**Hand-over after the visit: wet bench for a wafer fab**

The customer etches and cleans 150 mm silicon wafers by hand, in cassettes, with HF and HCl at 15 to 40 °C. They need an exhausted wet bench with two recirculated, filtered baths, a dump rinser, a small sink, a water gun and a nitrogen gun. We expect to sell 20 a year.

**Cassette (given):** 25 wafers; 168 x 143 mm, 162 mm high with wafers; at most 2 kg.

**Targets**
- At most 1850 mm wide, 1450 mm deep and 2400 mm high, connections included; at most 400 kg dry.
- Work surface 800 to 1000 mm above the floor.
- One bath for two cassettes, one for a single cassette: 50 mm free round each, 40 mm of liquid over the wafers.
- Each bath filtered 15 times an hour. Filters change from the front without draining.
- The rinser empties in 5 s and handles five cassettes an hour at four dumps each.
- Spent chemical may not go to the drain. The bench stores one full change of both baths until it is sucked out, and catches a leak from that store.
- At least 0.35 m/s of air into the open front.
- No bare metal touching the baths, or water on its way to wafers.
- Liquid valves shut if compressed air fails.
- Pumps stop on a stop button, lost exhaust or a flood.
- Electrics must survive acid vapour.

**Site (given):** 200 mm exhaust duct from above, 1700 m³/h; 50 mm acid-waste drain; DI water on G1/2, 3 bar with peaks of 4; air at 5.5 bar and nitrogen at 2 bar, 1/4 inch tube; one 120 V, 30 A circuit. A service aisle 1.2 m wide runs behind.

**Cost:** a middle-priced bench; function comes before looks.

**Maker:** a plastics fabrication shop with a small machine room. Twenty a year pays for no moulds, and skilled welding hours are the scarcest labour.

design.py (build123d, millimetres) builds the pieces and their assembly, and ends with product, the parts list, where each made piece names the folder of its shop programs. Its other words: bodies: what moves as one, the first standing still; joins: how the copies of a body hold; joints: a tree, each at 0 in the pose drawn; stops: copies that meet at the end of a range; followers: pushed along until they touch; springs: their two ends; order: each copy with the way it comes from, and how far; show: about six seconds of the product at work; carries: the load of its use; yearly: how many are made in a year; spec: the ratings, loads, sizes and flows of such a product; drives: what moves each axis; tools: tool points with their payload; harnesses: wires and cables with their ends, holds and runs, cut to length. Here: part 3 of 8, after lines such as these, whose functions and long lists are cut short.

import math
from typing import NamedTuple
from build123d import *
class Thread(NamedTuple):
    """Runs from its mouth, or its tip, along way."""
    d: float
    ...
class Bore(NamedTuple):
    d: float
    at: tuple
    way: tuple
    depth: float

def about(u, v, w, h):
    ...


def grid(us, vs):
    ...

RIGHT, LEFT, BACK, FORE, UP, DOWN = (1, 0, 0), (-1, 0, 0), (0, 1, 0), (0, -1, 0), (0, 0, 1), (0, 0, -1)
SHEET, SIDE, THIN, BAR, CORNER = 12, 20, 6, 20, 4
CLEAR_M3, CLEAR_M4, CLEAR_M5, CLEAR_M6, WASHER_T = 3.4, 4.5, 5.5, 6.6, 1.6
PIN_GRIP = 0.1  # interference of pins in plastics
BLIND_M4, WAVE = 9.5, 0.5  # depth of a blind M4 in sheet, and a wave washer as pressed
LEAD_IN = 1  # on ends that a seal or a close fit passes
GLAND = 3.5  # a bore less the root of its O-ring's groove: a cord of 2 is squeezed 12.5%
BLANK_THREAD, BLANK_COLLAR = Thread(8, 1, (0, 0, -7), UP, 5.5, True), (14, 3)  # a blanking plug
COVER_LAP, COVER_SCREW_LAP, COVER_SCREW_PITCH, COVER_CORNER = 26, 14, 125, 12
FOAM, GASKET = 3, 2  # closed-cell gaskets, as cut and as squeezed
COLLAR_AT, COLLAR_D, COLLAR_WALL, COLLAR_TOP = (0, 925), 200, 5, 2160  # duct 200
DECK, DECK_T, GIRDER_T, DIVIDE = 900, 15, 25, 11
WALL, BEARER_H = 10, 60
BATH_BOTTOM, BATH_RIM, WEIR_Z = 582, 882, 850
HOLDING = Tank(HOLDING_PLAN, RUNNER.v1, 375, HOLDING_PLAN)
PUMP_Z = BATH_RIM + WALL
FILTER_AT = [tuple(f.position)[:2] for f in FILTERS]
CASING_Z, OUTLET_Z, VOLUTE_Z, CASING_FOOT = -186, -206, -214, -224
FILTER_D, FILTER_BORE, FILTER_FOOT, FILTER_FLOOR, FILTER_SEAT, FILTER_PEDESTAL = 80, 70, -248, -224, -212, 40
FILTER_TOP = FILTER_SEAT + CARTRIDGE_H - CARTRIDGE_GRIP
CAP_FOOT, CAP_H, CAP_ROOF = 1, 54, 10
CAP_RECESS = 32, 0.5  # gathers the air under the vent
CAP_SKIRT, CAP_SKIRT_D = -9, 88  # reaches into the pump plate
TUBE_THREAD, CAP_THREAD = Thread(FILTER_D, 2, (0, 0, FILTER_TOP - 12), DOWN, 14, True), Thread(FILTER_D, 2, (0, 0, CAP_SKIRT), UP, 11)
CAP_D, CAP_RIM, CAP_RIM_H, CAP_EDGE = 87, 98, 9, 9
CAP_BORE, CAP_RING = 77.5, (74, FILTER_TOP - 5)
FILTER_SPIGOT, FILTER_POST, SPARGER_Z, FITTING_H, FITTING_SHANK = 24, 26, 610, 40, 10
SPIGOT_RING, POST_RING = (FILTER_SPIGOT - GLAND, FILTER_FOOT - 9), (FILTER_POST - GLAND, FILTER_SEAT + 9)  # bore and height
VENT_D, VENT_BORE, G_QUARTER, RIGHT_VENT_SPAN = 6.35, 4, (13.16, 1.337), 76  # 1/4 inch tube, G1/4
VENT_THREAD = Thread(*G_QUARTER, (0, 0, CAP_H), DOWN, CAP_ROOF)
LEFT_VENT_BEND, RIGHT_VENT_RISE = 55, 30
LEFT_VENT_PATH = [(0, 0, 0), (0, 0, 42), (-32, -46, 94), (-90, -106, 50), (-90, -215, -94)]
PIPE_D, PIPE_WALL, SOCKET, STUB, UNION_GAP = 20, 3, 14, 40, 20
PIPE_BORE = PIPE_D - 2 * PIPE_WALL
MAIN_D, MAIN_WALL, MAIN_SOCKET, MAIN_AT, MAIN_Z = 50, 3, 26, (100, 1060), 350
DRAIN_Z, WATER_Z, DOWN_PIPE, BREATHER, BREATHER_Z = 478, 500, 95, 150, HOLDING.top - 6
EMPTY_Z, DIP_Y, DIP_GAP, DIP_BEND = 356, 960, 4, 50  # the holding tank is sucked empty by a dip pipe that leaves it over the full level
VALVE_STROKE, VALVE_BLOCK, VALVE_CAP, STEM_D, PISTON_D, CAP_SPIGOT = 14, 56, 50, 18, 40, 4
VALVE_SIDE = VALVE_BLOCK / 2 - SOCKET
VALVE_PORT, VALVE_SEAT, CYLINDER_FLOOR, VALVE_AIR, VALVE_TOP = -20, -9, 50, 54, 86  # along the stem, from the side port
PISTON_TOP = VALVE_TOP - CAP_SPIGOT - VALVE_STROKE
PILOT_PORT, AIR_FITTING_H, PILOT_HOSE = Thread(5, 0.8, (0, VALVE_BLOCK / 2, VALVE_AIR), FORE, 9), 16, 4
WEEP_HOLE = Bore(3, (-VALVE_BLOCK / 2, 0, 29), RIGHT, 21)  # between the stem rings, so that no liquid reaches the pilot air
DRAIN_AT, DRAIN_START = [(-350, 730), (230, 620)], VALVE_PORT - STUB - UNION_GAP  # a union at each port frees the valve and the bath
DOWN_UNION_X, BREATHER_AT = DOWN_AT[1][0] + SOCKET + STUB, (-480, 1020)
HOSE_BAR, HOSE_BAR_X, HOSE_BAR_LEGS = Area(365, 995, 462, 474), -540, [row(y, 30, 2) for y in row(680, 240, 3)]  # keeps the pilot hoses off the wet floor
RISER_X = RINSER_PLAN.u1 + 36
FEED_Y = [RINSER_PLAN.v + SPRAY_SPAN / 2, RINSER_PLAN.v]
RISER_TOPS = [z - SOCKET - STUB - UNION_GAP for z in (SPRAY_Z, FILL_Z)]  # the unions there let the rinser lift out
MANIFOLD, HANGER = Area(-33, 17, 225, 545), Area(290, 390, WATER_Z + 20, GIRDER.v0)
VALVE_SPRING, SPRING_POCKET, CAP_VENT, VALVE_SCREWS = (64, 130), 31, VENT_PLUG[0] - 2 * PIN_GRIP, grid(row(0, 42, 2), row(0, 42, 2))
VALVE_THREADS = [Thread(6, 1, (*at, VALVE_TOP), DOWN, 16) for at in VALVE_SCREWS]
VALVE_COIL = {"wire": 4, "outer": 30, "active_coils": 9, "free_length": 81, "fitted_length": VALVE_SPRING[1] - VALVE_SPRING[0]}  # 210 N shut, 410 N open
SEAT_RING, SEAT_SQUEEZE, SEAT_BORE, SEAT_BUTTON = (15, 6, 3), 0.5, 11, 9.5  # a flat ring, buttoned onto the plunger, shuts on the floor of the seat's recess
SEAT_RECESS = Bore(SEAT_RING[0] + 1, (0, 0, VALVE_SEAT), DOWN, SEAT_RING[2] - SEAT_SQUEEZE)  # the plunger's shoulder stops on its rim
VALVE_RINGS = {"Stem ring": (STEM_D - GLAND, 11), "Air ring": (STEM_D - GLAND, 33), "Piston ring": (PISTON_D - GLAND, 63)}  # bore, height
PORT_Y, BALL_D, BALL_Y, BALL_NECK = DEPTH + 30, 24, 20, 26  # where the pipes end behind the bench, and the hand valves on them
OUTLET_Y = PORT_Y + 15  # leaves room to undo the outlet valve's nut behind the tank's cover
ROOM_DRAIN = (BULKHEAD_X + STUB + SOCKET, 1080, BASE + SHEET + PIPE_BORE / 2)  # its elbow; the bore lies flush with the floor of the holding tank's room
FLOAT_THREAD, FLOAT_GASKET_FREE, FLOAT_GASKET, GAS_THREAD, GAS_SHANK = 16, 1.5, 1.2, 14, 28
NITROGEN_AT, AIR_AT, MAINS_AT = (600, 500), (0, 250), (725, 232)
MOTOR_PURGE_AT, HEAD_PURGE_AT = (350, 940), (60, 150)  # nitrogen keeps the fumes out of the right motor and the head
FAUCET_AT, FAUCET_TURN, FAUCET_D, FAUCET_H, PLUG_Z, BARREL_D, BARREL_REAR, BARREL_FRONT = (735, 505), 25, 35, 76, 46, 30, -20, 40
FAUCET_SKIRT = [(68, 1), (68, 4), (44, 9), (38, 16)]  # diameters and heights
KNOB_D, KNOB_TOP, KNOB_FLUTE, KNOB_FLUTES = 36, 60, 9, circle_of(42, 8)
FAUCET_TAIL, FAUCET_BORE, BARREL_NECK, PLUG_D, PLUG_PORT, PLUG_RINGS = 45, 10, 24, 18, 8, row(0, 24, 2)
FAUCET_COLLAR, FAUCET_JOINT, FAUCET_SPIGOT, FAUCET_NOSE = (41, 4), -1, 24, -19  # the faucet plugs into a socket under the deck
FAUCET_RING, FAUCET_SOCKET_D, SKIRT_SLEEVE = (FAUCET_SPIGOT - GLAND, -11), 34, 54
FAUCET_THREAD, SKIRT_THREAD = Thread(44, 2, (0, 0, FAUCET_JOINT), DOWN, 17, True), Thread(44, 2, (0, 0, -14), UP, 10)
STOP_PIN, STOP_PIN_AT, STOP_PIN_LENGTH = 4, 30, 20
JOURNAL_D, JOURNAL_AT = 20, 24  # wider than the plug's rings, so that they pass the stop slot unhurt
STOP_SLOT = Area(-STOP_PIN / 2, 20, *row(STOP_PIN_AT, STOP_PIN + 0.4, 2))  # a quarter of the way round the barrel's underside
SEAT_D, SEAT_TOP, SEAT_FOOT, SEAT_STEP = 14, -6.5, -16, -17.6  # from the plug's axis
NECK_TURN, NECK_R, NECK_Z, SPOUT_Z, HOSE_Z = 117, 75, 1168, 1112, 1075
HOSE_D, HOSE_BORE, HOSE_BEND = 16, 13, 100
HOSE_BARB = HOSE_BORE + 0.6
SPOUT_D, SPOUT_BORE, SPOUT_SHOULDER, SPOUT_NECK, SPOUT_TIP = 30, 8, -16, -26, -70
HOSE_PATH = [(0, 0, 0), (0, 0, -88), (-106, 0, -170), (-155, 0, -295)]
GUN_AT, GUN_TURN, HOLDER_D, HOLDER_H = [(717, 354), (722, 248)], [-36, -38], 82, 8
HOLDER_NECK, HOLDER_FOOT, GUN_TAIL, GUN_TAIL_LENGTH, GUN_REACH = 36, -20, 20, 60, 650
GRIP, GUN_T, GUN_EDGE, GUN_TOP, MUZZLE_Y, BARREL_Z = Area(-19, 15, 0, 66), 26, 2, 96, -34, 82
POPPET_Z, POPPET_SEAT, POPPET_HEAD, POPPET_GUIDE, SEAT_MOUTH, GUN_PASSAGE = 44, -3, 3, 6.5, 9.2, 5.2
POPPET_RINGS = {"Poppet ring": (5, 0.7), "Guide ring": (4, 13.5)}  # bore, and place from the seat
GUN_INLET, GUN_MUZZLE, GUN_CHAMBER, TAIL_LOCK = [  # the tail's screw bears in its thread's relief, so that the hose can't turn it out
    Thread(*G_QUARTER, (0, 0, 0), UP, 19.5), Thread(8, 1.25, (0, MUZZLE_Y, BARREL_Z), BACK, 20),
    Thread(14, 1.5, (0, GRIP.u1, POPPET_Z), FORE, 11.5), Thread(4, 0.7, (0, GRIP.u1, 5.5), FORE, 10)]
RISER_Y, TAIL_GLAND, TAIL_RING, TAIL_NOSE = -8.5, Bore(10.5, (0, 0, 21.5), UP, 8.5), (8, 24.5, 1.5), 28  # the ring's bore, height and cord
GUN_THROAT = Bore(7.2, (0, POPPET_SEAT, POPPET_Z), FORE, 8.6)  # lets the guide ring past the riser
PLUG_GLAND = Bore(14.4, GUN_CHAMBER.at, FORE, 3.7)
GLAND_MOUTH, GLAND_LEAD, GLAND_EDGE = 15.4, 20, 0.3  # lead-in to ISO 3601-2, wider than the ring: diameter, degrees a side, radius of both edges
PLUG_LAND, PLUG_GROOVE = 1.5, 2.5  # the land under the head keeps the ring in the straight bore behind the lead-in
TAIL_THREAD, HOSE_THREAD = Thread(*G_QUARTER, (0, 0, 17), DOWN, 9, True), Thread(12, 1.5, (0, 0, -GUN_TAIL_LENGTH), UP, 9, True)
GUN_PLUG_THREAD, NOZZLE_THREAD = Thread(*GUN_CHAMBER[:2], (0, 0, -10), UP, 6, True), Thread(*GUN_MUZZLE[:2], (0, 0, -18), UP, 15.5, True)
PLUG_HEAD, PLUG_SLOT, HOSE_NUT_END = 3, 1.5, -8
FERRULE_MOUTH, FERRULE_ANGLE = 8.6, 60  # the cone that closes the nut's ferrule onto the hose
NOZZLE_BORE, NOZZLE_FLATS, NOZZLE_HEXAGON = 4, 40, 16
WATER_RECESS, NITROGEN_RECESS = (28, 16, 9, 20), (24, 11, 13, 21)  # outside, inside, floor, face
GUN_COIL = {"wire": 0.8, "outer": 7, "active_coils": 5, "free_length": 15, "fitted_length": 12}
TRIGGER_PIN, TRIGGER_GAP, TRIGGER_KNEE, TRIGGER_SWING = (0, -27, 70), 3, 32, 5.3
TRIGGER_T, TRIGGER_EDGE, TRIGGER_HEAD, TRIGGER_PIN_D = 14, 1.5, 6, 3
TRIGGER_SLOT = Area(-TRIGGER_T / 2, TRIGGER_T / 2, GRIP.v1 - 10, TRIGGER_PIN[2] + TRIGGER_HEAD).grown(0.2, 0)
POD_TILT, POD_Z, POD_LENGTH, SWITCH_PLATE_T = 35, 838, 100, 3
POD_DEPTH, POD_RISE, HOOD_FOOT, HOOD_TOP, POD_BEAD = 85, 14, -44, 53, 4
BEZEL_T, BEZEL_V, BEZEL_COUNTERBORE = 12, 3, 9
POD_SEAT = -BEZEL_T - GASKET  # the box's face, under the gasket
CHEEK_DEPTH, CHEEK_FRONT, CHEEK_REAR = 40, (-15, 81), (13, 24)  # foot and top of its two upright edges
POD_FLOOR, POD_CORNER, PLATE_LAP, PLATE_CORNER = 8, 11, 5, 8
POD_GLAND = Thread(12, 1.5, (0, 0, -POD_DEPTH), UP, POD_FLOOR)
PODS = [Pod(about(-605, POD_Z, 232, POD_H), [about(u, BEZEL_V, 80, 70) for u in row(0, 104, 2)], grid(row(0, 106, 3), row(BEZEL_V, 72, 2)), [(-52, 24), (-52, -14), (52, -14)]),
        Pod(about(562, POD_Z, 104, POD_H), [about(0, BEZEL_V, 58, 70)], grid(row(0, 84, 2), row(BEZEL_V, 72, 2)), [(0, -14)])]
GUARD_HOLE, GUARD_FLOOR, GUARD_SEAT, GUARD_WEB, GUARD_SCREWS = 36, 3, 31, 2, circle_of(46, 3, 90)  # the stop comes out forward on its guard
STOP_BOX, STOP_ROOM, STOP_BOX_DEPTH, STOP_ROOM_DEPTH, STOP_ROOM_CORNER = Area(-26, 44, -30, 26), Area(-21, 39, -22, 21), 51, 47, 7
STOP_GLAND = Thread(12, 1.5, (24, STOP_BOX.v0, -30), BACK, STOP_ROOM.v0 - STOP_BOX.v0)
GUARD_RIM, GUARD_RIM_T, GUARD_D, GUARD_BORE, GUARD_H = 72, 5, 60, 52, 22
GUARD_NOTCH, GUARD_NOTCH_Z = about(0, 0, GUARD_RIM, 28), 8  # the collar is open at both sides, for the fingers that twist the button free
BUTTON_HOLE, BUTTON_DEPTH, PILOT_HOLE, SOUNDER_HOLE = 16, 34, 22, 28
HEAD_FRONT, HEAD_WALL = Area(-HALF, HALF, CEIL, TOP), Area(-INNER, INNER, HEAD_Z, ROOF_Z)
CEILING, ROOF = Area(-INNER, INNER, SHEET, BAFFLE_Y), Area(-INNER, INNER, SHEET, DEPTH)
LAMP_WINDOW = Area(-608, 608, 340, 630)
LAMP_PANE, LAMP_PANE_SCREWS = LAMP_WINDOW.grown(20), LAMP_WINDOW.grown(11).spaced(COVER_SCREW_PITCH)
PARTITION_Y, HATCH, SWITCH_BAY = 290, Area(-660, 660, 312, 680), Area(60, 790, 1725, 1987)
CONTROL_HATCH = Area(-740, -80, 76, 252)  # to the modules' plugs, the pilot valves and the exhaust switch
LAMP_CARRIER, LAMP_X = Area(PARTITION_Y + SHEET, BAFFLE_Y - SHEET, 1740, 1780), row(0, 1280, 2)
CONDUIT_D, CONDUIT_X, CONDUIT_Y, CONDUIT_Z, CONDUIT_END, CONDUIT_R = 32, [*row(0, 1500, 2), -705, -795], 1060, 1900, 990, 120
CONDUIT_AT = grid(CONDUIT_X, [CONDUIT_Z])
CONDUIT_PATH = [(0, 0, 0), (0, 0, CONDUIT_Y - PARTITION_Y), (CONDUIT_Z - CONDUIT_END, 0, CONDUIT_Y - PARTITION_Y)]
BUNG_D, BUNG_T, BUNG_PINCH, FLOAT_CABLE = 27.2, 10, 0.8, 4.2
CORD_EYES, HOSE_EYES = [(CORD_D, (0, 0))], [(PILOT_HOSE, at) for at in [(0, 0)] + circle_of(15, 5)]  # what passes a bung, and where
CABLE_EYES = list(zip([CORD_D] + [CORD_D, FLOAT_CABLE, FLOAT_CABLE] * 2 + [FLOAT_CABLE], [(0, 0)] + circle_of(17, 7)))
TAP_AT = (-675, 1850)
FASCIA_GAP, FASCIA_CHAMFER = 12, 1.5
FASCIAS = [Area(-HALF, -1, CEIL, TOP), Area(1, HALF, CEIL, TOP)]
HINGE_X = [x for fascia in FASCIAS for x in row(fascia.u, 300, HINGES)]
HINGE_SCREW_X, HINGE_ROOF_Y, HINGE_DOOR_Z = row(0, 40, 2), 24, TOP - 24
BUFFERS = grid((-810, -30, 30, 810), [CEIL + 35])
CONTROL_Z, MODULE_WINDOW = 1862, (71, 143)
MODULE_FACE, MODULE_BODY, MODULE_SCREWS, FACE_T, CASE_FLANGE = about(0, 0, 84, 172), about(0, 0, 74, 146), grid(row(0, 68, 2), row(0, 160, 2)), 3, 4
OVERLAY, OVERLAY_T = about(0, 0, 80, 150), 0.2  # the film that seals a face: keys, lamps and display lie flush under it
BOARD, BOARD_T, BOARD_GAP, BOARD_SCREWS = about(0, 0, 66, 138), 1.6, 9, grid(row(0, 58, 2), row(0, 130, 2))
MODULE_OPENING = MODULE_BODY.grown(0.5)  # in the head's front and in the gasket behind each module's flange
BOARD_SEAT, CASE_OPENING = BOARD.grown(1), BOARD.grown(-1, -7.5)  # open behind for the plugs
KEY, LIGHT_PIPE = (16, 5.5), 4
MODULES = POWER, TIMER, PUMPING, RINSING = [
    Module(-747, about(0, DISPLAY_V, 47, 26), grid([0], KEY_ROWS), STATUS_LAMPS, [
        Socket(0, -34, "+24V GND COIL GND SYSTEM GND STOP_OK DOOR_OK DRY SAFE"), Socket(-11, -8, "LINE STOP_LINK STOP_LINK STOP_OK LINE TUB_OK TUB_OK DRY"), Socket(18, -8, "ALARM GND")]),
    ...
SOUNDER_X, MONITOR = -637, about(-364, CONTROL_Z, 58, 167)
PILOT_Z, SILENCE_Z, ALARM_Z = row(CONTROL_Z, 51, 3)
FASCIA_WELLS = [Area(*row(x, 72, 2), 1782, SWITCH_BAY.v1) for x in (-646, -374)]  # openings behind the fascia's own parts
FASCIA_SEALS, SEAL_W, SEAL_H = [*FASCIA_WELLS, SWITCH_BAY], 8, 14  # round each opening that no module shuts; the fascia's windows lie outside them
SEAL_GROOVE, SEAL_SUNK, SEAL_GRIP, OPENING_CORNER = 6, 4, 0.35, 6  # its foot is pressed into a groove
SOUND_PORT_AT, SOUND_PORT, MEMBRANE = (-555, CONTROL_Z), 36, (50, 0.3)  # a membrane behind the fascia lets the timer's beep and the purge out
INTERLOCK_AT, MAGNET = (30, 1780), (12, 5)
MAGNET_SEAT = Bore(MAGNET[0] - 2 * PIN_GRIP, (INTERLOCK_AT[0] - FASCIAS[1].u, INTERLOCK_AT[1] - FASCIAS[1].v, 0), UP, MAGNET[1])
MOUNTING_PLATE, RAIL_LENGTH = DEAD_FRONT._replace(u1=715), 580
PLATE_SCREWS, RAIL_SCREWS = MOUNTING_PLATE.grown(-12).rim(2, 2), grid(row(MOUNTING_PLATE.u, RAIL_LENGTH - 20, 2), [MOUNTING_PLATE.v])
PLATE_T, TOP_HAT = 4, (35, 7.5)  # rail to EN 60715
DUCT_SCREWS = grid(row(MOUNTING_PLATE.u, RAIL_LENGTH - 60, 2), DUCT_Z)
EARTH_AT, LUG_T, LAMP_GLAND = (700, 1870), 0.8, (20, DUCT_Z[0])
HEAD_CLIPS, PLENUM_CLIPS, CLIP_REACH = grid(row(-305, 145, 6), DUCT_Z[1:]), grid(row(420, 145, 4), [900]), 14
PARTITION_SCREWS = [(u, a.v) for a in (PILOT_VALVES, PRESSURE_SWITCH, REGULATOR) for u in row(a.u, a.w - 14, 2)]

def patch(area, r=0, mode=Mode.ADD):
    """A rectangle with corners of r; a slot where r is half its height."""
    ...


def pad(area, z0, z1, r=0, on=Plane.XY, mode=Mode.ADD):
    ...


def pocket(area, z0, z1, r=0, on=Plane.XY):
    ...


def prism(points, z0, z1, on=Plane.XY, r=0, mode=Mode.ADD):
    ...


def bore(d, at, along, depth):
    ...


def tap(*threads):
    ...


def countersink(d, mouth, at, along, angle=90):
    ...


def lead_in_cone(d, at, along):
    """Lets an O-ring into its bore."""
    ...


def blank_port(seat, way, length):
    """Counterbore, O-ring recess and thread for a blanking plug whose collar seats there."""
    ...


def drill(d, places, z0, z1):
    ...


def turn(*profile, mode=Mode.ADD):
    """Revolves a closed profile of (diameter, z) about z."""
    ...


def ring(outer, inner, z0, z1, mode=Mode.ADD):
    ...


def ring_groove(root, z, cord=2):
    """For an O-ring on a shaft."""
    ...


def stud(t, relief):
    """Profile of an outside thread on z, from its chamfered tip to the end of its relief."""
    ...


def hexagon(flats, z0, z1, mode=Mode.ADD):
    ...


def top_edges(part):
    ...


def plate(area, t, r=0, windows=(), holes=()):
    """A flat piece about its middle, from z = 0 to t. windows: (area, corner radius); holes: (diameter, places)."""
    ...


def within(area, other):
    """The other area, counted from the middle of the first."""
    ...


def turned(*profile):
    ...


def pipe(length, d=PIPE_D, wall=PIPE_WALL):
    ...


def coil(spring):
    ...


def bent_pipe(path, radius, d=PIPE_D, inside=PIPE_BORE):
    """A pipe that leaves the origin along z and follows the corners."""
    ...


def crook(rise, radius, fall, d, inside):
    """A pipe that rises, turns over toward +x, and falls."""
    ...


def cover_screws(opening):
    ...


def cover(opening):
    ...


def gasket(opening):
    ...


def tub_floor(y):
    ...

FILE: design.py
FILTER_INLET = Bore(PIPE_D, (-FILTER_D / 2, 0, OUTLET_Z), RIGHT, SOCKET)


def make_filter_tube():
    foot, nose = FILTER_FLOOR - WALL, CAP_BORE - 0.2
    with BuildPart() as part:
        turn((FILTER_BORE, foot), (FILTER_BORE, FILTER_TOP), (nose - LEAD_IN, FILTER_TOP), (nose, FILTER_TOP - LEAD_IN), (nose, TUBE_THREAD.at[2]),
             *stud(TUBE_THREAD, 4)[1:], (FILTER_D, TUBE_THREAD.end.Z - 4), (FILTER_D, foot))
        ring_groove(*CAP_RING)
        bore(*FILTER_INLET)
    return part.part


def make_filter_base():
    spigot, plug, post = FILTER_SPIGOT - 0.2, FILTER_BORE - 0.4, FILTER_POST - 0.2
    with BuildPart() as part:
        turn((PIPE_BORE, FILTER_FOOT - 18), (spigot - 2, FILTER_FOOT - 18), (spigot, FILTER_FOOT - 16), (spigot, FILTER_FOOT + 1),
             (FILTER_D, FILTER_FOOT + 1), (FILTER_D, FILTER_FLOOR - WALL), (plug, FILTER_FLOOR - WALL), (plug, FILTER_FLOOR - 1), (plug - 2, FILTER_FLOOR),
             (FILTER_PEDESTAL, FILTER_FLOOR), (FILTER_PEDESTAL, FILTER_SEAT),
             (post, FILTER_SEAT), (post, FILTER_SEAT + 16), (post - 2, FILTER_SEAT + 18), (PIPE_BORE, FILTER_SEAT + 18))
        ring_groove(*SPIGOT_RING)
        ring_groove(*POST_RING)
    return part.part


def make_filter_cap():
    """Screws down to the tube's end."""
    relief, roof = CAP_THREAD.end.Z + 4, CAP_H - CAP_ROOF
    with BuildPart() as part:
        turn((0, CAP_SKIRT), (CAP_SKIRT_D, CAP_SKIRT), (CAP_SKIRT_D, CAP_FOOT), (CAP_RIM, CAP_FOOT), (CAP_RIM, CAP_RIM_H), (CAP_D + 2, CAP_RIM_H + 4), (CAP_D, CAP_H), (0, CAP_H))
        fillet(top_edges(part), CAP_EDGE)
        turn((0, CAP_SKIRT), (FILTER_D, CAP_SKIRT), (FILTER_D, relief), (CAP_BORE + 2, relief), (CAP_BORE, relief + 2), (CAP_BORE, FILTER_TOP),
             (FILTER_BORE - 2, FILTER_TOP), (FILTER_BORE - 2, roof), (0, roof), mode=Mode.SUBTRACT)
        bore(CAP_RECESS[0], (0, 0, roof), UP, CAP_RECESS[1])
        ring(FILTER_D + 1, FILTER_BORE, CAP_THREAD.end.Z, relief, Mode.SUBTRACT)
        tap(VENT_THREAD)
    return part.part


def make_left_vent_tube():
    return bent_pipe(LEFT_VENT_PATH, LEFT_VENT_BEND, VENT_D, VENT_BORE)


VENT_Z = PUMP_Z + CAP_H + FITTING_H - 12  # where the tubes start in their fittings
RIGHT_VENT_CROOK = RIGHT_VENT_RISE, RIGHT_VENT_SPAN / 2, RIGHT_VENT_RISE + VENT_Z - BATH_RIM + WALL


def make_right_vent_tube():
    return crook(*RIGHT_VENT_CROOK, VENT_D, VENT_BORE)


SPARGER_BLOCK, SPARGER_TOP = about(0, 0, 50, 40), PUMP_Z + FILTER_FOOT - BATH_BOTTOM - WALL
SPARGER_SOCKET, SPARGER_WELL = Bore(FILTER_SPIGOT, (0, 0, SPARGER_TOP), DOWN, 20), Bore(16, (0, 0, SPARGER_TOP), DOWN, SPARGER_TOP - 9)
SPARGER_PORT = Bore(PIPE_BORE, (SPARGER_BLOCK.u1, 0, SPARGER_Z - BATH_BOTTOM - WALL), LEFT, SPARGER_BLOCK.u1)


def make_sparger_block():
    with BuildPart() as part:
        pad(SPARGER_BLOCK, 0, SPARGER_TOP)
        for passage in (SPARGER_SOCKET, SPARGER_WELL, SPARGER_PORT):
            bore(*passage)
        lead_in_cone(*SPARGER_SOCKET[:3])
        bore(PIPE_D, SPARGER_PORT.at, LEFT, SOCKET)
    return part.part


SPARGER_START = SPARGER_BLOCK.u1 - SOCKET
SPARGER_LENGTHS, SPARGER_JET = [580, 330], 4
SPARGERS = [Pos(*at, 0) * Rot(0, 0, angle) for at, angle in zip(FILTER_AT, (0, -90))]


def sparger_jets(length):
    return [((0, 0, z), RIGHT) for z in range(100, length - 20, 40)]


def sparger(length):
    with BuildPart() as part:
        add(pipe(length))
        for at, way in sparger_jets(length):
            bore(SPARGER_JET, at, way, PIPE_D)
    return part.part


def make_left_sparger():
    return sparger(SPARGER_LENGTHS[0])


def make_right_sparger():
    return sparger(SPARGER_LENGTHS[1])


# ======== Valves and pipes
def make_valve_body():
    """Angle valve and air cylinder in one block: one port on the axis, one toward +x."""
    foot = VALVE_PORT - SOCKET
    with BuildPart() as part:
        pad(about(0, 0, VALVE_BLOCK, VALVE_BLOCK), foot, VALVE_TOP)
        turn((0, foot), (PIPE_D, foot), (PIPE_D, VALVE_PORT), (SEAT_BORE, VALVE_PORT), (SEAT_BORE, VALVE_SEAT), (STEM_D, VALVE_SEAT),
             (STEM_D, CYLINDER_FLOOR), (PISTON_D, CYLINDER_FLOOR), (PISTON_D, VALVE_TOP), (0, VALVE_TOP), mode=Mode.SUBTRACT)
        bore(*SEAT_RECESS)
        for d, z in ((STEM_D, CYLINDER_FLOOR), (PISTON_D, VALVE_TOP)):
            lead_in_cone(d, (0, 0, z), DOWN)
        bore(PIPE_BORE, (0, 0, 0), RIGHT, VALVE_SIDE)
        bore(PIPE_D, (VALVE_SIDE, 0, 0), RIGHT, SOCKET)
        bore(*WEEP_HOLE)
        tap(PILOT_PORT, *VALVE_THREADS)
    return part.part


def make_valve_plunger():
    stem, piston, (_, neck, thick) = STEM_D - 0.2, PISTON_D - 0.2, SEAT_RING
    button, under = VALVE_SEAT - thick, PISTON_TOP - 10
    with BuildPart() as part:
        turn((0, button - 4), (neck, button - 4), (SEAT_BUTTON, button - 1), (SEAT_BUTTON, button), (neck, button), (neck, VALVE_SEAT),
             (stem - LEAD_IN / 2, VALVE_SEAT), (stem, VALVE_SEAT + LEAD_IN), (stem, under), (piston - LEAD_IN, under),
             (piston, under + LEAD_IN), (piston, PISTON_TOP), (SPRING_POCKET, PISTON_TOP), (SPRING_POCKET, VALVE_SPRING[0]), (0, VALVE_SPRING[0]))
        for root, z in VALVE_RINGS.values():
            ring_groove(root, z)
    return part.part


def make_valve_cap():
    with BuildPart() as part:
        pad(about(0, 0, VALVE_BLOCK, VALVE_BLOCK), 0, VALVE_CAP, CORNER)
        ring(PISTON_D - 0.2, 0, -CAP_SPIGOT, 0)
        drill(SPRING_POCKET, [(0, 0)], -CAP_SPIGOT, VALVE_SPRING[1] - VALVE_TOP)
        drill(CAP_VENT, [(0, 0)], 0, VALVE_CAP)
        drill(CLEAR_M6, VALVE_SCREWS, 0, VALVE_CAP)
    return part.part


def make_valve_spring():
    return coil(VALVE_COIL)


GUN_PORT_Y = 310
GUN_PORT = Thread(*G_QUARTER, (MANIFOLD.w / 2, GUN_PORT_Y - MANIFOLD.v, 0), LEFT, 13)
GALLERY = [Bore(17, (0, -way[1] * MANIFOLD.h / 2, 0), way, MANIFOLD.h / 2) for way in (FORE, BACK)]
BRANCHES = [Bore(PIPE_BORE, (-way[0] * MANIFOLD.w / 2, y - MANIFOLD.v, 0), way, MANIFOLD.w / 2) for y, way in [(y, RIGHT) for y in FEED_Y] + [(FAUCET_AT[1], LEFT)]]


def make_water_manifold():
    with BuildPart() as part:
        pad(about(0, 0, MANIFOLD.w, MANIFOLD.h), WATER_Z - HANGER.v0, HANGER.v0 - WATER_Z)
        for passage in GALLERY + BRANCHES:
            bore(*passage)
            bore(PIPE_D, passage.at, passage.way, SOCKET)
        bore(GUN_PORT.core, GUN_PORT.at, LEFT, MANIFOLD.w / 2)
        tap(GUN_PORT)
    return part.part


MANIFOLD_PORTS = MANIFOLD.grown(-SOCKET)  # the floors of its sockets


def make_manifold_plug():
    return turned((0, 0), (PIPE_D - 2, 0), (PIPE_D, 1), (PIPE_D, 20), (0, 20))


def make_manifold_hanger():
    return plate(HANGER, SHEET)


def make_hose_bar():
    with BuildPart() as part:
        with BuildSketch() as outline:
            with Locations((-HOSE_BAR.u, -HOSE_BAR.v)):
                patch(HOSE_BAR)
                for leg in HOSE_BAR_LEGS:
                    Polygon(*[(y, tub_floor(y)) for y in leg], *[(y, HOSE_BAR.v) for y in leg[::-1]], align=None)
            fillet(outline.vertices().group_by(Axis.Y)[-2].sort_by(Axis.X)[1:-1], THIN)
        extrude(amount=SHEET)
    return part.part


def make_pipe_stub():
    return pipe(STUB)


def make_down_pipe():
    return pipe(DOWN_PIPE)


def make_breather_pipe():
    """Vents the holding tank from under its top into the exhausted tub."""
    return pipe(BREATHER)


def make_drain_pipe():
    return pipe(DRAIN_AT[1][0] + DRAIN_START - DOWN_UNION_X - UNION_GAP)


def make_room_drain():
    return pipe(PORT_Y - ROOM_DRAIN[1] - SOCKET)


def make_feed_pipe():
    return pipe(MANIFOLD_PORTS.u0 - RISER_X + VALVE_PORT)


def make_spray_riser():
    return pipe(RISER_TOPS[0] - WATER_Z - VALVE_SIDE)


def make_fill_riser():
    return pipe(RISER_TOPS[1] - WATER_Z - VALVE_SIDE)


def make_water_pipe():
    return pipe(PORT_Y - MANIFOLD_PORTS.v1)


EMPTYING_PATH = [(0, 0, 0), (0, 0, OUTLET_Y - DIP_Y), (EMPTY_Z - HOLDING.bottom - WALL - DIP_GAP, 0, OUTLET_Y - DIP_Y)]


def make_emptying_pipe():
    return bent_pipe(EMPTYING_PATH, DIP_BEND)


FAUCET_RISER, FAUCET_BEND = 120, 60  # its union is made up from above, before the deck is laid
FAUCET_FOOT = DECK - FAUCET_TAIL + SOCKET - FAUCET_RISER - UNION_GAP
FAUCET_PATH = [(0, 0, 0), (0, 0, FAUCET_FOOT - WATER_Z), (FAUCET_AT[0] - MANIFOLD_PORTS.u1, 0, FAUCET_FOOT - WATER_Z)]


def make_faucet_pipe():
    return bent_pipe(FAUCET_PATH, FAUCET_BEND)


def make_faucet_riser():
    return pipe(FAUCET_RISER)


def make_tub_outlet():
    return pipe(40, MAIN_D, MAIN_WALL)


def make_main_drain():
    return pipe(PORT_Y - MAIN_AT[1] - MAIN_SOCKET, MAIN_D, MAIN_WALL)


# ======== Faucet and guns
def make_faucet_socket():
    """Stands on its bracket, free of the deck, and takes the riser."""
    seat, floor, pipe_end = FAUCET_THREAD.end.Z, FAUCET_NOSE - 2, SOCKET - FAUCET_TAIL
    return turned((FAUCET_SPIGOT + 2, FAUCET_JOINT), *stud(FAUCET_THREAD, 0)[:3], (FAUCET_SOCKET_D, seat), (FAUCET_SOCKET_D, -FAUCET_TAIL), (PIPE_D, -FAUCET_TAIL),
                  (PIPE_D, pipe_end), (FAUCET_BORE, pipe_end), (FAUCET_BORE, floor), (FAUCET_SPIGOT, floor), (FAUCET_SPIGOT, FAUCET_JOINT - 2))


def make_faucet_nut():
    """The faucet's skirt is its union nut: undone from above, it frees the faucet, and the deck lifts out."""
    foot, relief, shoulder, way = SKIRT_THREAD.at[2], SKIRT_THREAD.end.Z + 4, FAUCET_COLLAR[1], FAUCET_D + 0.4
    with BuildPart() as part:
        turn((SKIRT_THREAD.d, foot), (SKIRT_SLEEVE, foot), (SKIRT_SLEEVE, FAUCET_SKIRT[0][1]), *FAUCET_SKIRT, (way, FAUCET_SKIRT[-1][1]), (way, shoulder),
             (SKIRT_THREAD.core, shoulder), (SKIRT_THREAD.core, relief), (SKIRT_THREAD.d, relief))
        ring(SKIRT_THREAD.d + 1, way, SKIRT_THREAD.end.Z, relief, Mode.SUBTRACT)
    return part.part


def make_faucet_body():
    spigot, (collar, shoulder) = FAUCET_SPIGOT - 0.2, FAUCET_COLLAR
    with BuildPart() as part:
        turn((0, FAUCET_NOSE), (spigot - 2, FAUCET_NOSE), (spigot, FAUCET_NOSE + 2), (spigot, FAUCET_JOINT), (collar, FAUCET_JOINT), FAUCET_COLLAR,
             (FAUCET_D, shoulder), (FAUCET_D, FAUCET_H - 3), (FAUCET_D - 6, FAUCET_H), (0, FAUCET_H))
        ring_groove(*FAUCET_RING)
        drill(FAUCET_BORE, [(0, 0)], FAUCET_NOSE, FAUCET_H)
        drill(SEAT_D, [(0, 0)], PLUG_Z + SEAT_STEP, FAUCET_H)
        bore(PIPE_D, (0, 0, FAUCET_H), DOWN, SOCKET)
        bore(BARREL_NECK + 0.1, (0, -FAUCET_D / 2, PLUG_Z), BACK, FAUCET_D)
    return part.part


BARREL_PORT = Bore(SEAT_D + 0.5, (0, BARREL_NECK / 2, 0), FORE, BARREL_NECK)
STOP_PIN_HOLE = Bore(STOP_PIN - PIN_GRIP, (0, JOURNAL_D / 2, STOP_PIN_AT), FORE, JOURNAL_D)


def make_faucet_barrel():
    with BuildPart() as part:
        turn((PLUG_D, BARREL_REAR), (BARREL_NECK - 2, BARREL_REAR), (BARREL_NECK, BARREL_REAR + 1), (BARREL_NECK, FAUCET_D / 2), (BARREL_D, FAUCET_D / 2),
             (BARREL_D, BARREL_FRONT), (JOURNAL_D, BARREL_FRONT), (JOURNAL_D, JOURNAL_AT), (PLUG_D, JOURNAL_AT - 3))
        bore(*BARREL_PORT)
        pocket(STOP_SLOT, -STOP_PIN / 2, BARREL_D, STOP_SLOT.h, Plane.XZ)
    return part.part


def make_faucet_seat():
    """Its O-ring and the water press its saddle onto the plug."""
    with BuildPart() as part:
        ring(SEAT_D - 0.2, PLUG_PORT, SEAT_FOOT, SEAT_TOP)
        bore(PLUG_D - 0.2, (0, -SEAT_D, 0), BACK, 2 * SEAT_D)
    return part.part


def make_faucet_plug():
    """Quarter-turn plug with its knob, shut; its stop pin runs in the barrel's slot."""
    d, journal = PLUG_D - 0.2, JOURNAL_D - 0.3
    with BuildPart() as part:
        turn((0, BARREL_REAR), (d - 2, BARREL_REAR), (d, BARREL_REAR + 2), (d, JOURNAL_AT + 1), (journal, JOURNAL_AT + 1), (journal, BARREL_FRONT),
             (KNOB_D, BARREL_FRONT), (KNOB_D, KNOB_TOP - 2), (KNOB_D - 4, KNOB_TOP), (0, KNOB_TOP))
        drill(KNOB_FLUTE, KNOB_FLUTES, BARREL_FRONT, KNOB_TOP)
        bore(PLUG_PORT, (-PLUG_D / 2, 0, 0), RIGHT, PLUG_D)
        for z in PLUG_RINGS:
            ring_groove(PLUG_D - GLAND, z)
        bore(*STOP_PIN_HOLE)
    return part.part


NECK_FOOT = DECK + FAUCET_H - SOCKET
NECK_CROOK = NECK_Z - NECK_FOOT, NECK_R, NECK_Z - SPOUT_Z


def make_gooseneck():
    return crook(*NECK_CROOK, PIPE_D, PIPE_BORE)


def make_spout():
    tail, seat = HOSE_BORE + 0.1, HOSE_Z - SPOUT_Z
    return turned((PIPE_D, SOCKET), (SPOUT_D - 3, SOCKET), (SPOUT_D, SOCKET - 3), (SPOUT_D, SPOUT_SHOULDER), (PIPE_D, SPOUT_NECK), (HOSE_D + 1, seat), (tail, seat),
                  (tail, SPOUT_TIP + 7), (HOSE_BARB, SPOUT_TIP + 7), (HOSE_BARB, SPOUT_TIP + 6), (HOSE_BORE - 1.5, SPOUT_TIP),
                  (SPOUT_BORE, SPOUT_TIP), (SPOUT_BORE, 0), (PIPE_D, 0))


def make_sink_hose():
    return bent_pipe(HOSE_PATH, HOSE_BEND, HOSE_D, HOSE_BORE)

def make_gun_holder():
    return turned((GUN_TAIL + 4, HOLDER_FOOT), (HOLDER_NECK, HOLDER_FOOT), (HOLDER_NECK, 0), (HOLDER_D, 0), (HOLDER_D, HOLDER_H - 2), (HOLDER_D - 4, HOLDER_H),
                  (GUN_TAIL + 5, HOLDER_H), (GUN_TAIL + 4, HOLDER_H - 0.5))


RISER_SPOT, RISER_RECESS, GUN_RISER = blank_port((0, RISER_Y, GUN_TOP - BLANK_COLLAR[1]), DOWN, 7.5)
GUN_THREADS = [GUN_INLET, GUN_MUZZLE, GUN_CHAMBER, GUN_RISER, TAIL_LOCK]
GUN_PASSAGES = [Bore(GUN_PASSAGE, t.at, t.way, depth) for t, depth in (
    (GUN_INLET, POPPET_Z - 5), (GUN_MUZZLE, RISER_Y - MUZZLE_Y), (GUN_RISER, GUN_RISER.at[2] - POPPET_Z - 2))]


def make_gun_body():
    """From the tail to the poppet's chamber, past the seat, up the riser and out at the muzzle."""
    with BuildPart() as part:
        prism([(GRIP.u0, 0), (GRIP.u1, 0), (GRIP.u1, GRIP.v1 - 6), (30, GRIP.v1 + 4), (30, GUN_TOP), (MUZZLE_Y, GUN_TOP), (MUZZLE_Y, GRIP.v1 - 1), (GRIP.u0, GRIP.v1 - 1)],
              -GUN_T / 2, GUN_T / 2, Plane.YZ, 4.5)
        fillet([edge for side in part.faces().filter_by(Axis.X) for edge in side.edges()], GUN_EDGE)
        pocket(TRIGGER_SLOT, -GRIP.u0, -MUZZLE_Y, TRIGGER_EDGE + 0.1, Plane.XZ)
        bore(TRIGGER_PIN_D - PIN_GRIP, Vector(TRIGGER_PIN) - (GUN_T / 2, 0, 0), RIGHT, GUN_T)
        bore(GUN_CHAMBER.core, GUN_CHAMBER.at, FORE, GRIP.u1 - POPPET_SEAT)
        bore(POPPET_GUIDE, GUN_CHAMBER.at, FORE, GRIP.w)
        countersink(POPPET_GUIDE, SEAT_MOUTH, (0, POPPET_SEAT, POPPET_Z), FORE)
        countersink(POPPET_GUIDE, GUN_THROAT.d, (0, POPPET_SEAT - GUN_THROAT.depth, POPPET_Z), FORE, 118)
        bore(GUN_INLET.core, GUN_INLET.at, UP, TAIL_GLAND.at[2])
        countersink(TAIL_GLAND.d, TAIL_GLAND.d + LEAD_IN, TAIL_GLAND.at, UP, 60)
        for passage in (PLUG_GLAND, GUN_THROAT, TAIL_GLAND, RISER_SPOT, RISER_RECESS, *GUN_PASSAGES):
            bore(*passage)
        tap(*GUN_THREADS)
        countersink(PLUG_GLAND.d, GLAND_MOUTH, PLUG_GLAND.at, FORE, 2 * GLAND_LEAD)
        cone = part.faces().filter_by(GeomType.CONE).sort_by(Axis.Y)[-1]
        fillet(cone.edges().filter_by(GeomType.CIRCLE), GLAND_EDGE)
    return part.part


HOSE_SOCKET = Bore(6.4, HOSE_THREAD.at, UP, 10)  # for 1/4 inch tube
TAIL_STUD = stud(TAIL_THREAD, TAIL_THREAD.end.Z)


def make_gun_tail():
    """Stands in the holder and takes the hose; an O-ring on its nose seals it in the body"""
    shoulder, nose = HOSE_THREAD.end.Z + 3, TAIL_GLAND.d - 0.2
    with BuildPart() as part:
        turn((GUN_PASSAGE, TAIL_NOSE), (nose - LEAD_IN, TAIL_NOSE), (nose, TAIL_NOSE - LEAD_IN), (nose, TAIL_THREAD.at[2]), *TAIL_STUD,
             (GUN_TAIL, 0), (GUN_TAIL, shoulder + 3), (GUN_TAIL - 3, shoulder), *stud(HOSE_THREAD, 3)[::-1], (GUN_PASSAGE, -GUN_TAIL_LENGTH))
        ring_groove(*TAIL_RING)
        bore(*HOSE_SOCKET)
        countersink(HOSE_SOCKET.d, FERRULE_MOUTH, HOSE_SOCKET.at, UP, FERRULE_ANGLE)
    return part.part


def make_gun_trigger():
    back = GRIP.u0 - TRIGGER_GAP - TRIGGER_PIN[1]
    with BuildPart() as part:
        prism([(-TRIGGER_HEAD, TRIGGER_HEAD), (-TRIGGER_HEAD, -TRIGGER_KNEE), (-12, -66), (-4, -66), (back, -TRIGGER_KNEE), (back, 1), (0, TRIGGER_HEAD)],
              -TRIGGER_T / 2, TRIGGER_T / 2, r=2)
        fillet([edge for side in part.faces().filter_by(Axis.Z) for edge in side.edges()], TRIGGER_EDGE)
        drill(TRIGGER_PIN_D + 0.2, [(0, 0)], -TRIGGER_T / 2, TRIGGER_T / 2)
    return part.part


def make_gun_poppet():
    """The head stops on the seat's face with its ring squeezed in the cone; the waist lets the flow to the riser."""
    tip, land, (root, _) = POPPET_SEAT - GRIP.u0 + TRIGGER_GAP, POPPET_GUIDE - 0.1, POPPET_RINGS["Poppet ring"]
    with BuildPart() as part:
        turn((0, -POPPET_HEAD), (11, -POPPET_HEAD), (11, 0), (root, 0), (root, 1.5), (land, 1.5), (land, 2.5), (3.5, 2.5), (3.5, 10.5), (land, 10.5),
             (land, tip - 1.5), (land - 3, tip), (0, tip))
        ring_groove(*POPPET_RINGS["Guide ring"], 1.5)
    return part.part


def make_gun_spring():
    return coil(GUN_COIL)


GUN_SPRING = POPPET_SEAT + POPPET_HEAD, POPPET_SEAT + POPPET_HEAD + GUN_COIL["fitted_length"]
SPRING_SEAT = Bore(GUN_COIL["outer"] + 1, GUN_PLUG_THREAD.at, UP, GUN_SPRING[1] - GRIP.u1 - GUN_PLUG_THREAD.at[2])


def make_gun_plug():
    """Its O-ring lies in the thread's relief."""
    with BuildPart() as part:
        turn((0, GUN_PLUG_THREAD.at[2]), *stud(GUN_PLUG_THREAD, PLUG_GROOVE), (GUN_PLUG_THREAD.d, -PLUG_LAND), (GUN_PLUG_THREAD.d, 0),
             (18, 0), (18, PLUG_HEAD - 1), (16, PLUG_HEAD), (0, PLUG_HEAD))
        bore(*SPRING_SEAT)
        pocket(about(0, 0, 20, PLUG_SLOT), PLUG_HEAD - PLUG_SLOT, PLUG_HEAD)
    return part.part


def nozzle_blank(*outside):
    return turned((NOZZLE_BORE, NOZZLE_THREAD.at[2]), *stud(NOZZLE_THREAD, 2.5), *outside, (NOZZLE_BORE, outside[-1][1]))


def water_nozzle_blank():
    face = WATER_RECESS[3]
    return nozzle_blank((26, 0), (38, 6), (38, face - 1), (36, face))


def make_water_nozzle():
    with BuildPart() as part:
        add(water_nozzle_blank())
        ring(*WATER_RECESS, Mode.SUBTRACT)
    return part.part


def nitrogen_nozzle_blank():
    return nozzle_blank((47, 0), (47, NOZZLE_HEXAGON), (38, NOZZLE_HEXAGON), (34, NITROGEN_RECESS[3]))


def make_nitrogen_nozzle():
    with BuildPart() as part:
        add(nitrogen_nozzle_blank())
        hexagon(NOZZLE_FLATS, NOZZLE_THREAD.at[2], NITROGEN_RECESS[3], Mode.INTERSECT)
        ring(*NITROGEN_RECESS, Mode.SUBTRACT)
    return part.part


# ======== Pods and stop guard; a pod's origin is the middle of its face
def pod_box(pod):
    with BuildPart() as part:
        pad(pod.face.grown(-0.1, 0), -POD_DEPTH, POD_SEAT)
        for window in pod.windows:
            pocket(window.grown(PLATE_LAP), POD_SEAT - SWITCH_PLATE_T, POD_SEAT, PLATE_CORNER)
        pocket(pod.hollow, POD_FLOOR - POD_DEPTH, POD_SEAT, POD_CORNER)
        tap(*pod.threads, POD_GLAND)
    return part.part


def pod_frame(pod, thickness):
    return plate(pod.face.grown(-0.4), thickness, CORNER, [(window, 6) for window in pod.windows], [(CLEAR_M4, pod.screws)])


def pod_bezel(pod):
    with BuildPart() as part:
        add(pod_frame(pod, BEZEL_T))
        drill(BEZEL_COUNTERBORE, pod.screws, THIN, BEZEL_T)
    return part.part


def pod_hood(pod):
    return pod.face.grown(-0.1)._replace(v0=HOOD_FOOT, v1=HOOD_TOP)


def switch_plate(pod, k):
    window = pod.windows[k]
    return plate(window.grown(PLATE_LAP - 0.3), SWITCH_PLATE_T, PLATE_CORNER, holes=[(BUTTON_HOLE + 0.2, [b for b in pod.buttons if b[0] == window.u])])


def make_left_pod_box():
    return pod_box(PODS[0])


def make_right_pod_box():
    return pod_box(PODS[1])


def make_left_pod_bezel():
    return pod_bezel(PODS[0])


def make_right_pod_bezel():
    return pod_bezel(PODS[1])


def make_left_pod_gasket():
    return pod_frame(PODS[0], FOAM)


def make_right_pod_gasket():
    return pod_frame(PODS[1], FOAM)


def make_left_pod_hood():
    return plate(pod_hood(PODS[0]), THIN)


def make_right_pod_hood():
    return plate(pod_hood(PODS[1]), THIN)


def pod_bead(pod):
    """The weld that stands proud under a pod, between its sloping bottom and the front panel."""
    with BuildPart() as part:
        with BuildSketch(Plane.YZ):
            with BuildLine():
                crown = CenterArc((0, 0), POD_BEAD, 90 + POD_TILT, 180 - POD_TILT)
                Polyline(crown @ 1, (0, 0), crown @ 0)
            make_face()
        extrude(amount=pod.opening.w / 2, both=True)
    return part.part


def make_pod_cheek():
    with BuildPart() as part:
        prism(grid([0], CHEEK_FRONT[::-1]) + grid([CHEEK_DEPTH], CHEEK_REAR), 0, THIN)
    return part.part


def make_timer_switch_plate():
    return switch_plate(PODS[0], 0)


def make_rinser_switch_plate():
    return switch_plate(PODS[0], 1)


def make_right_switch_plate():
    return switch_plate(PODS[1], 0)


def stop_guard_blank():
    hole, spigot = PILOT_HOLE + 0.3, GUARD_HOLE - 0.4
    return turned((hole, -GUARD_FLOOR), (spigot, -GUARD_FLOOR), (spigot, 0), (GUARD_RIM, 0), (GUARD_RIM, GUARD_RIM_T), (GUARD_D + 2, GUARD_RIM_T + 2),
                  (GUARD_D, GUARD_H), (GUARD_BORE, GUARD_H), (GUARD_BORE, GUARD_WEB), (GUARD_SEAT, GUARD_WEB), (GUARD_SEAT, 0), (hole, 0))


def make_stop_guard():
    with BuildPart() as part:
        add(stop_guard_blank())
        pocket(GUARD_NOTCH, GUARD_NOTCH_Z, GUARD_H)
        drill(CLEAR_M3, GUARD_SCREWS, 0, GUARD_WEB)
    return part.part


def make_stop_box():
    """Welded behind the front panel, it shuts the stop's contacts off from the exhaust channel."""
    with BuildPart() as part:
        pad(STOP_BOX, -STOP_BOX_DEPTH, -SHEET)
        pocket(STOP_ROOM, -STOP_ROOM_DEPTH, -SHEET, STOP_ROOM_CORNER)
        tap(STOP_GLAND)
    return part.part


# ======== Head
def make_ceiling():
    with BuildPart() as part:
        add(plate(CEILING, SHEET, windows=[(LAMP_WINDOW, CORNER)]))
        drill(4, [(x - CEILING.u, y - CEILING.v) for x, y in LAMP_PANE_SCREWS], SHEET - BLIND_M4, SHEET)
    return part.part


def make_pane_gasket():
    return plate(LAMP_PANE, FOAM, 6, [(LAMP_WINDOW.grown(2), CORNER)], [(CLEAR_M5, LAMP_PANE_SCREWS)])


def make_lamp_pane():
    return plate(LAMP_PANE, THIN, 6, holes=[(CLEAR_M5, LAMP_PANE_SCREWS)])


LAMP_SCREW_AT, LAMP_SCREW_DEPTH = (LAMP_WINDOW.v - LAMP_CARRIER.u, LAMP_CARRIER.h / 2, BAR / 2), 12


def make_lamp_carrier():
    with BuildPart() as part:
        add(plate(LAMP_CARRIER, BAR))
        bore(4, LAMP_SCREW_AT, FORE, LAMP_SCREW_DEPTH)
    return part.part


def border(opening, near, far, z0, z1, mode=Mode.ADD):
    """A band round an opening, between two distances from its edge."""
    with BuildSketch(Plane.XY.offset(z0)) as band:
        patch(opening.grown(far), OPENING_CORNER + far)
        patch(opening.grown(near), OPENING_CORNER + near, Mode.SUBTRACT)
    extrude(band.sketch, z1 - z0, dir=UP, mode=mode)


def make_head_front():
    cases = [about(m.x, CONTROL_Z, MODULE_OPENING.w, MODULE_OPENING.h) for m in MODULES]
    with BuildPart() as part:
        add(plate(HEAD_FRONT, SHEET, windows=[(a, OPENING_CORNER) for a in (*cases, *FASCIA_WELLS, SWITCH_BAY)],
                  holes=[(12, [INTERLOCK_AT]), (6, BUFFERS), (SOUND_PORT, [SOUND_PORT_AT])]))
        drill(3, [(m.x + u, CONTROL_Z + v - HEAD_FRONT.v) for m in MODULES for u, v in MODULE_SCREWS], SHEET - BLIND_M4, SHEET)
        for opening in FASCIA_SEALS:
            border(within(HEAD_FRONT, opening), SEAL_W - SEAL_GROOVE, SEAL_W, SHEET - SEAL_SUNK, SHEET, Mode.SUBTRACT)
    return part.part


def make_head_partition():
    return plate(HEAD_WALL, SHEET, holes=[(4, PLATE_SCREWS + PARTITION_SCREWS), (5, [TAP_AT]), (6, HEAD_CLIPS + RAIL_SCREWS + DUCT_SCREWS),
                                          (12, [LAMP_GLAND]), (CONDUIT_D + 0.4, CONDUIT_AT)])


def make_head_rear_wall():
    return plate(HEAD_WALL, SHEET, holes=[(CONDUIT_D + 0.4, CONDUIT_AT), (PIPE_D + 0.4, [TAP_AT])])


def make_cable_conduit():
    return bent_pipe(CONDUIT_PATH, CONDUIT_R, CONDUIT_D, CONDUIT_D - 2 * PIPE_WALL)


def bung_holes(eyes):
    return [Bore(round(d - BUNG_PINCH, 1), (*at, BUNG_T), DOWN, BUNG_T + 3) for d, at in eyes]


def bung(eyes):
    """Seals a conduit against fumes: each cable or hose is pinched in a hole of its own."""
    with BuildPart() as part:
        ring(BUNG_D, 0, 0, BUNG_T)
        for hole in bung_holes(eyes):
            bore(*hole)
    return part.part


def make_cord_bung():
    return bung(CORD_EYES)


def make_hose_bung():
    return bung(HOSE_EYES)


def make_cable_bung():
    return bung(CABLE_EYES)


ROOF_HINGE_SCREWS = [(x + u, HINGE_ROOF_Y) for x in HINGE_X for u in HINGE_SCREW_X]
HATCH_SCREWS = cover_screws(HATCH) + cover_screws(CONTROL_HATCH)


def make_roof():
    return plate(ROOF, SHEET, windows=[(HATCH, COVER_CORNER), (CONTROL_HATCH, COVER_CORNER)],
                 holes=[(COLLAR_D + 0.4, [COLLAR_AT]), (5, HATCH_SCREWS), (4, ROOF_HINGE_SCREWS), (25, [MAINS_AT]), (GAS_THREAD, [AIR_AT, HEAD_PURGE_AT])])


def make_roof_hatch():
    return cover(HATCH)


def make_hatch_gasket():
    return gasket(HATCH)


def make_control_hatch():
    return cover(CONTROL_HATCH)


def make_control_gasket():
    return gasket(CONTROL_HATCH)


def fascia(area, windows=(), holes=()):
    with BuildPart() as part:
        add(plate(area, SHEET, windows=[(window, 8) for window in windows]))
        outer_end = part.edges().filter_by(Axis.Z).group_by(Axis.X)[0 if area.u < 0 else -1]
        fillet(outer_end, 25)
        chamfer(part.faces().sort_by(Axis.Z)[-1].edges(), FASCIA_CHAMFER)
        for d, x, z in holes:
            drill(d + 0.3, [(x - area.u, z - area.v)], 0, SHEET)
        drill(4, [(x + u - area.u, HINGE_DOOR_Z - area.v) for x in HINGE_X if area.u0 < x < area.u1 for u in HINGE_SCREW_X], 0, BLIND_M4)
    return part.part


MONITOR_HOLES = [(PILOT_HOLE, MONITOR.u, PILOT_Z), (BUTTON_HOLE, MONITOR.u, SILENCE_Z), (SOUNDER_HOLE, MONITOR.u, ALARM_Z)]


def make_left_fascia():
    return fascia(FASCIAS[0], [about(m.x, CONTROL_Z, *MODULE_WINDOW).grown(-1.5) for m in MODULES], [(SOUNDER_HOLE, SOUNDER_X, CONTROL_Z), *MONITOR_HOLES])


def make_right_fascia():
    with BuildPart() as part:
        add(fascia(FASCIAS[1]))
        bore(*MAGNET_SEAT)
        countersink(0, MAGNET_SEAT.d, Vector(MAGNET_SEAT.at) + (0, 0, MAGNET_SEAT.depth), UP, 118)
    return part.part


def make_monitor_plate():
    return plate(MONITOR, FACE_T, 3, holes=[(d + 0.3, [(x, z)]) for d, x, z in MONITOR_HOLES])


def make_module_case():
    seat = -BOARD_GAP - BOARD_T
    with BuildPart() as part:
        pad(MODULE_FACE, -CASE_FLANGE, 0, CORNER)
        pad(MODULE_BODY, -20, 0, 6)
        pocket(BOARD_SEAT, seat, 0, CORNER)
        pocket(CASE_OPENING, -20, 0, CORNER)
        drill(3, BOARD_SCREWS, -20, seat)
        drill(CLEAR_M3, MODULE_SCREWS, -CASE_FLANGE, 0)
    return part.part


def make_module_gasket():
    return plate(MODULE_FACE, FOAM, CORNER, [(MODULE_OPENING, OPENING_CORNER)], [(CLEAR_M3, MODULE_SCREWS)])


def make_sound_membrane():
    with BuildPart() as part:
        ring(MEMBRANE[0], 0, 0, MEMBRANE[1])
    return part.part


def make_module_overlay():
    return plate(OVERLAY, OVERLAY_T, CORNER)


def module_face(module):
    keys = [(about(*at, *KEY).grown(0.2), 2.2) for at in module.keys]
    display = [(module.display, 1.5)] if module.display else []
    return plate(MODULE_FACE, FACE_T, CORNER, keys + display, [(LIGHT_PIPE, module.lamps), (CLEAR_M3, MODULE_SCREWS)])


def display_window(module):
    return plate(module.display.grown(-0.05), FACE_T, 1.5)


def module_board():
    return plate(BOARD, BOARD_T, CORNER, holes=[(3.2, BOARD_SCREWS)])


def make_power_face():
    return module_face(POWER)


def make_timer_face():
    return module_face(TIMER)


def make_pump_face():
    return module_face(PUMPING)


def make_rinser_face():
    return module_face(RINSING)


def make_off_pad():
    """The power module's large red key."""
    return plate(POWER.display.grown(-0.3), FACE_T, 1.5)


def make_timer_window():
    return display_window(TIMER)


def make_rinser_window():
    return display_window(RINSING)


def make_power_board():
    return module_board()


def make_timer_board():
    return module_board()


def make_pump_board():
    return module_board()


def make_rinser_board():
    return module_board()


def make_mounting_plate():
    return plate(MOUNTING_PLATE, PLATE_T, CORNER, holes=[(CLEAR_M5, PLATE_SCREWS), (4, RAIL_SCREWS + DUCT_SCREWS), (5, [EARTH_AT])])
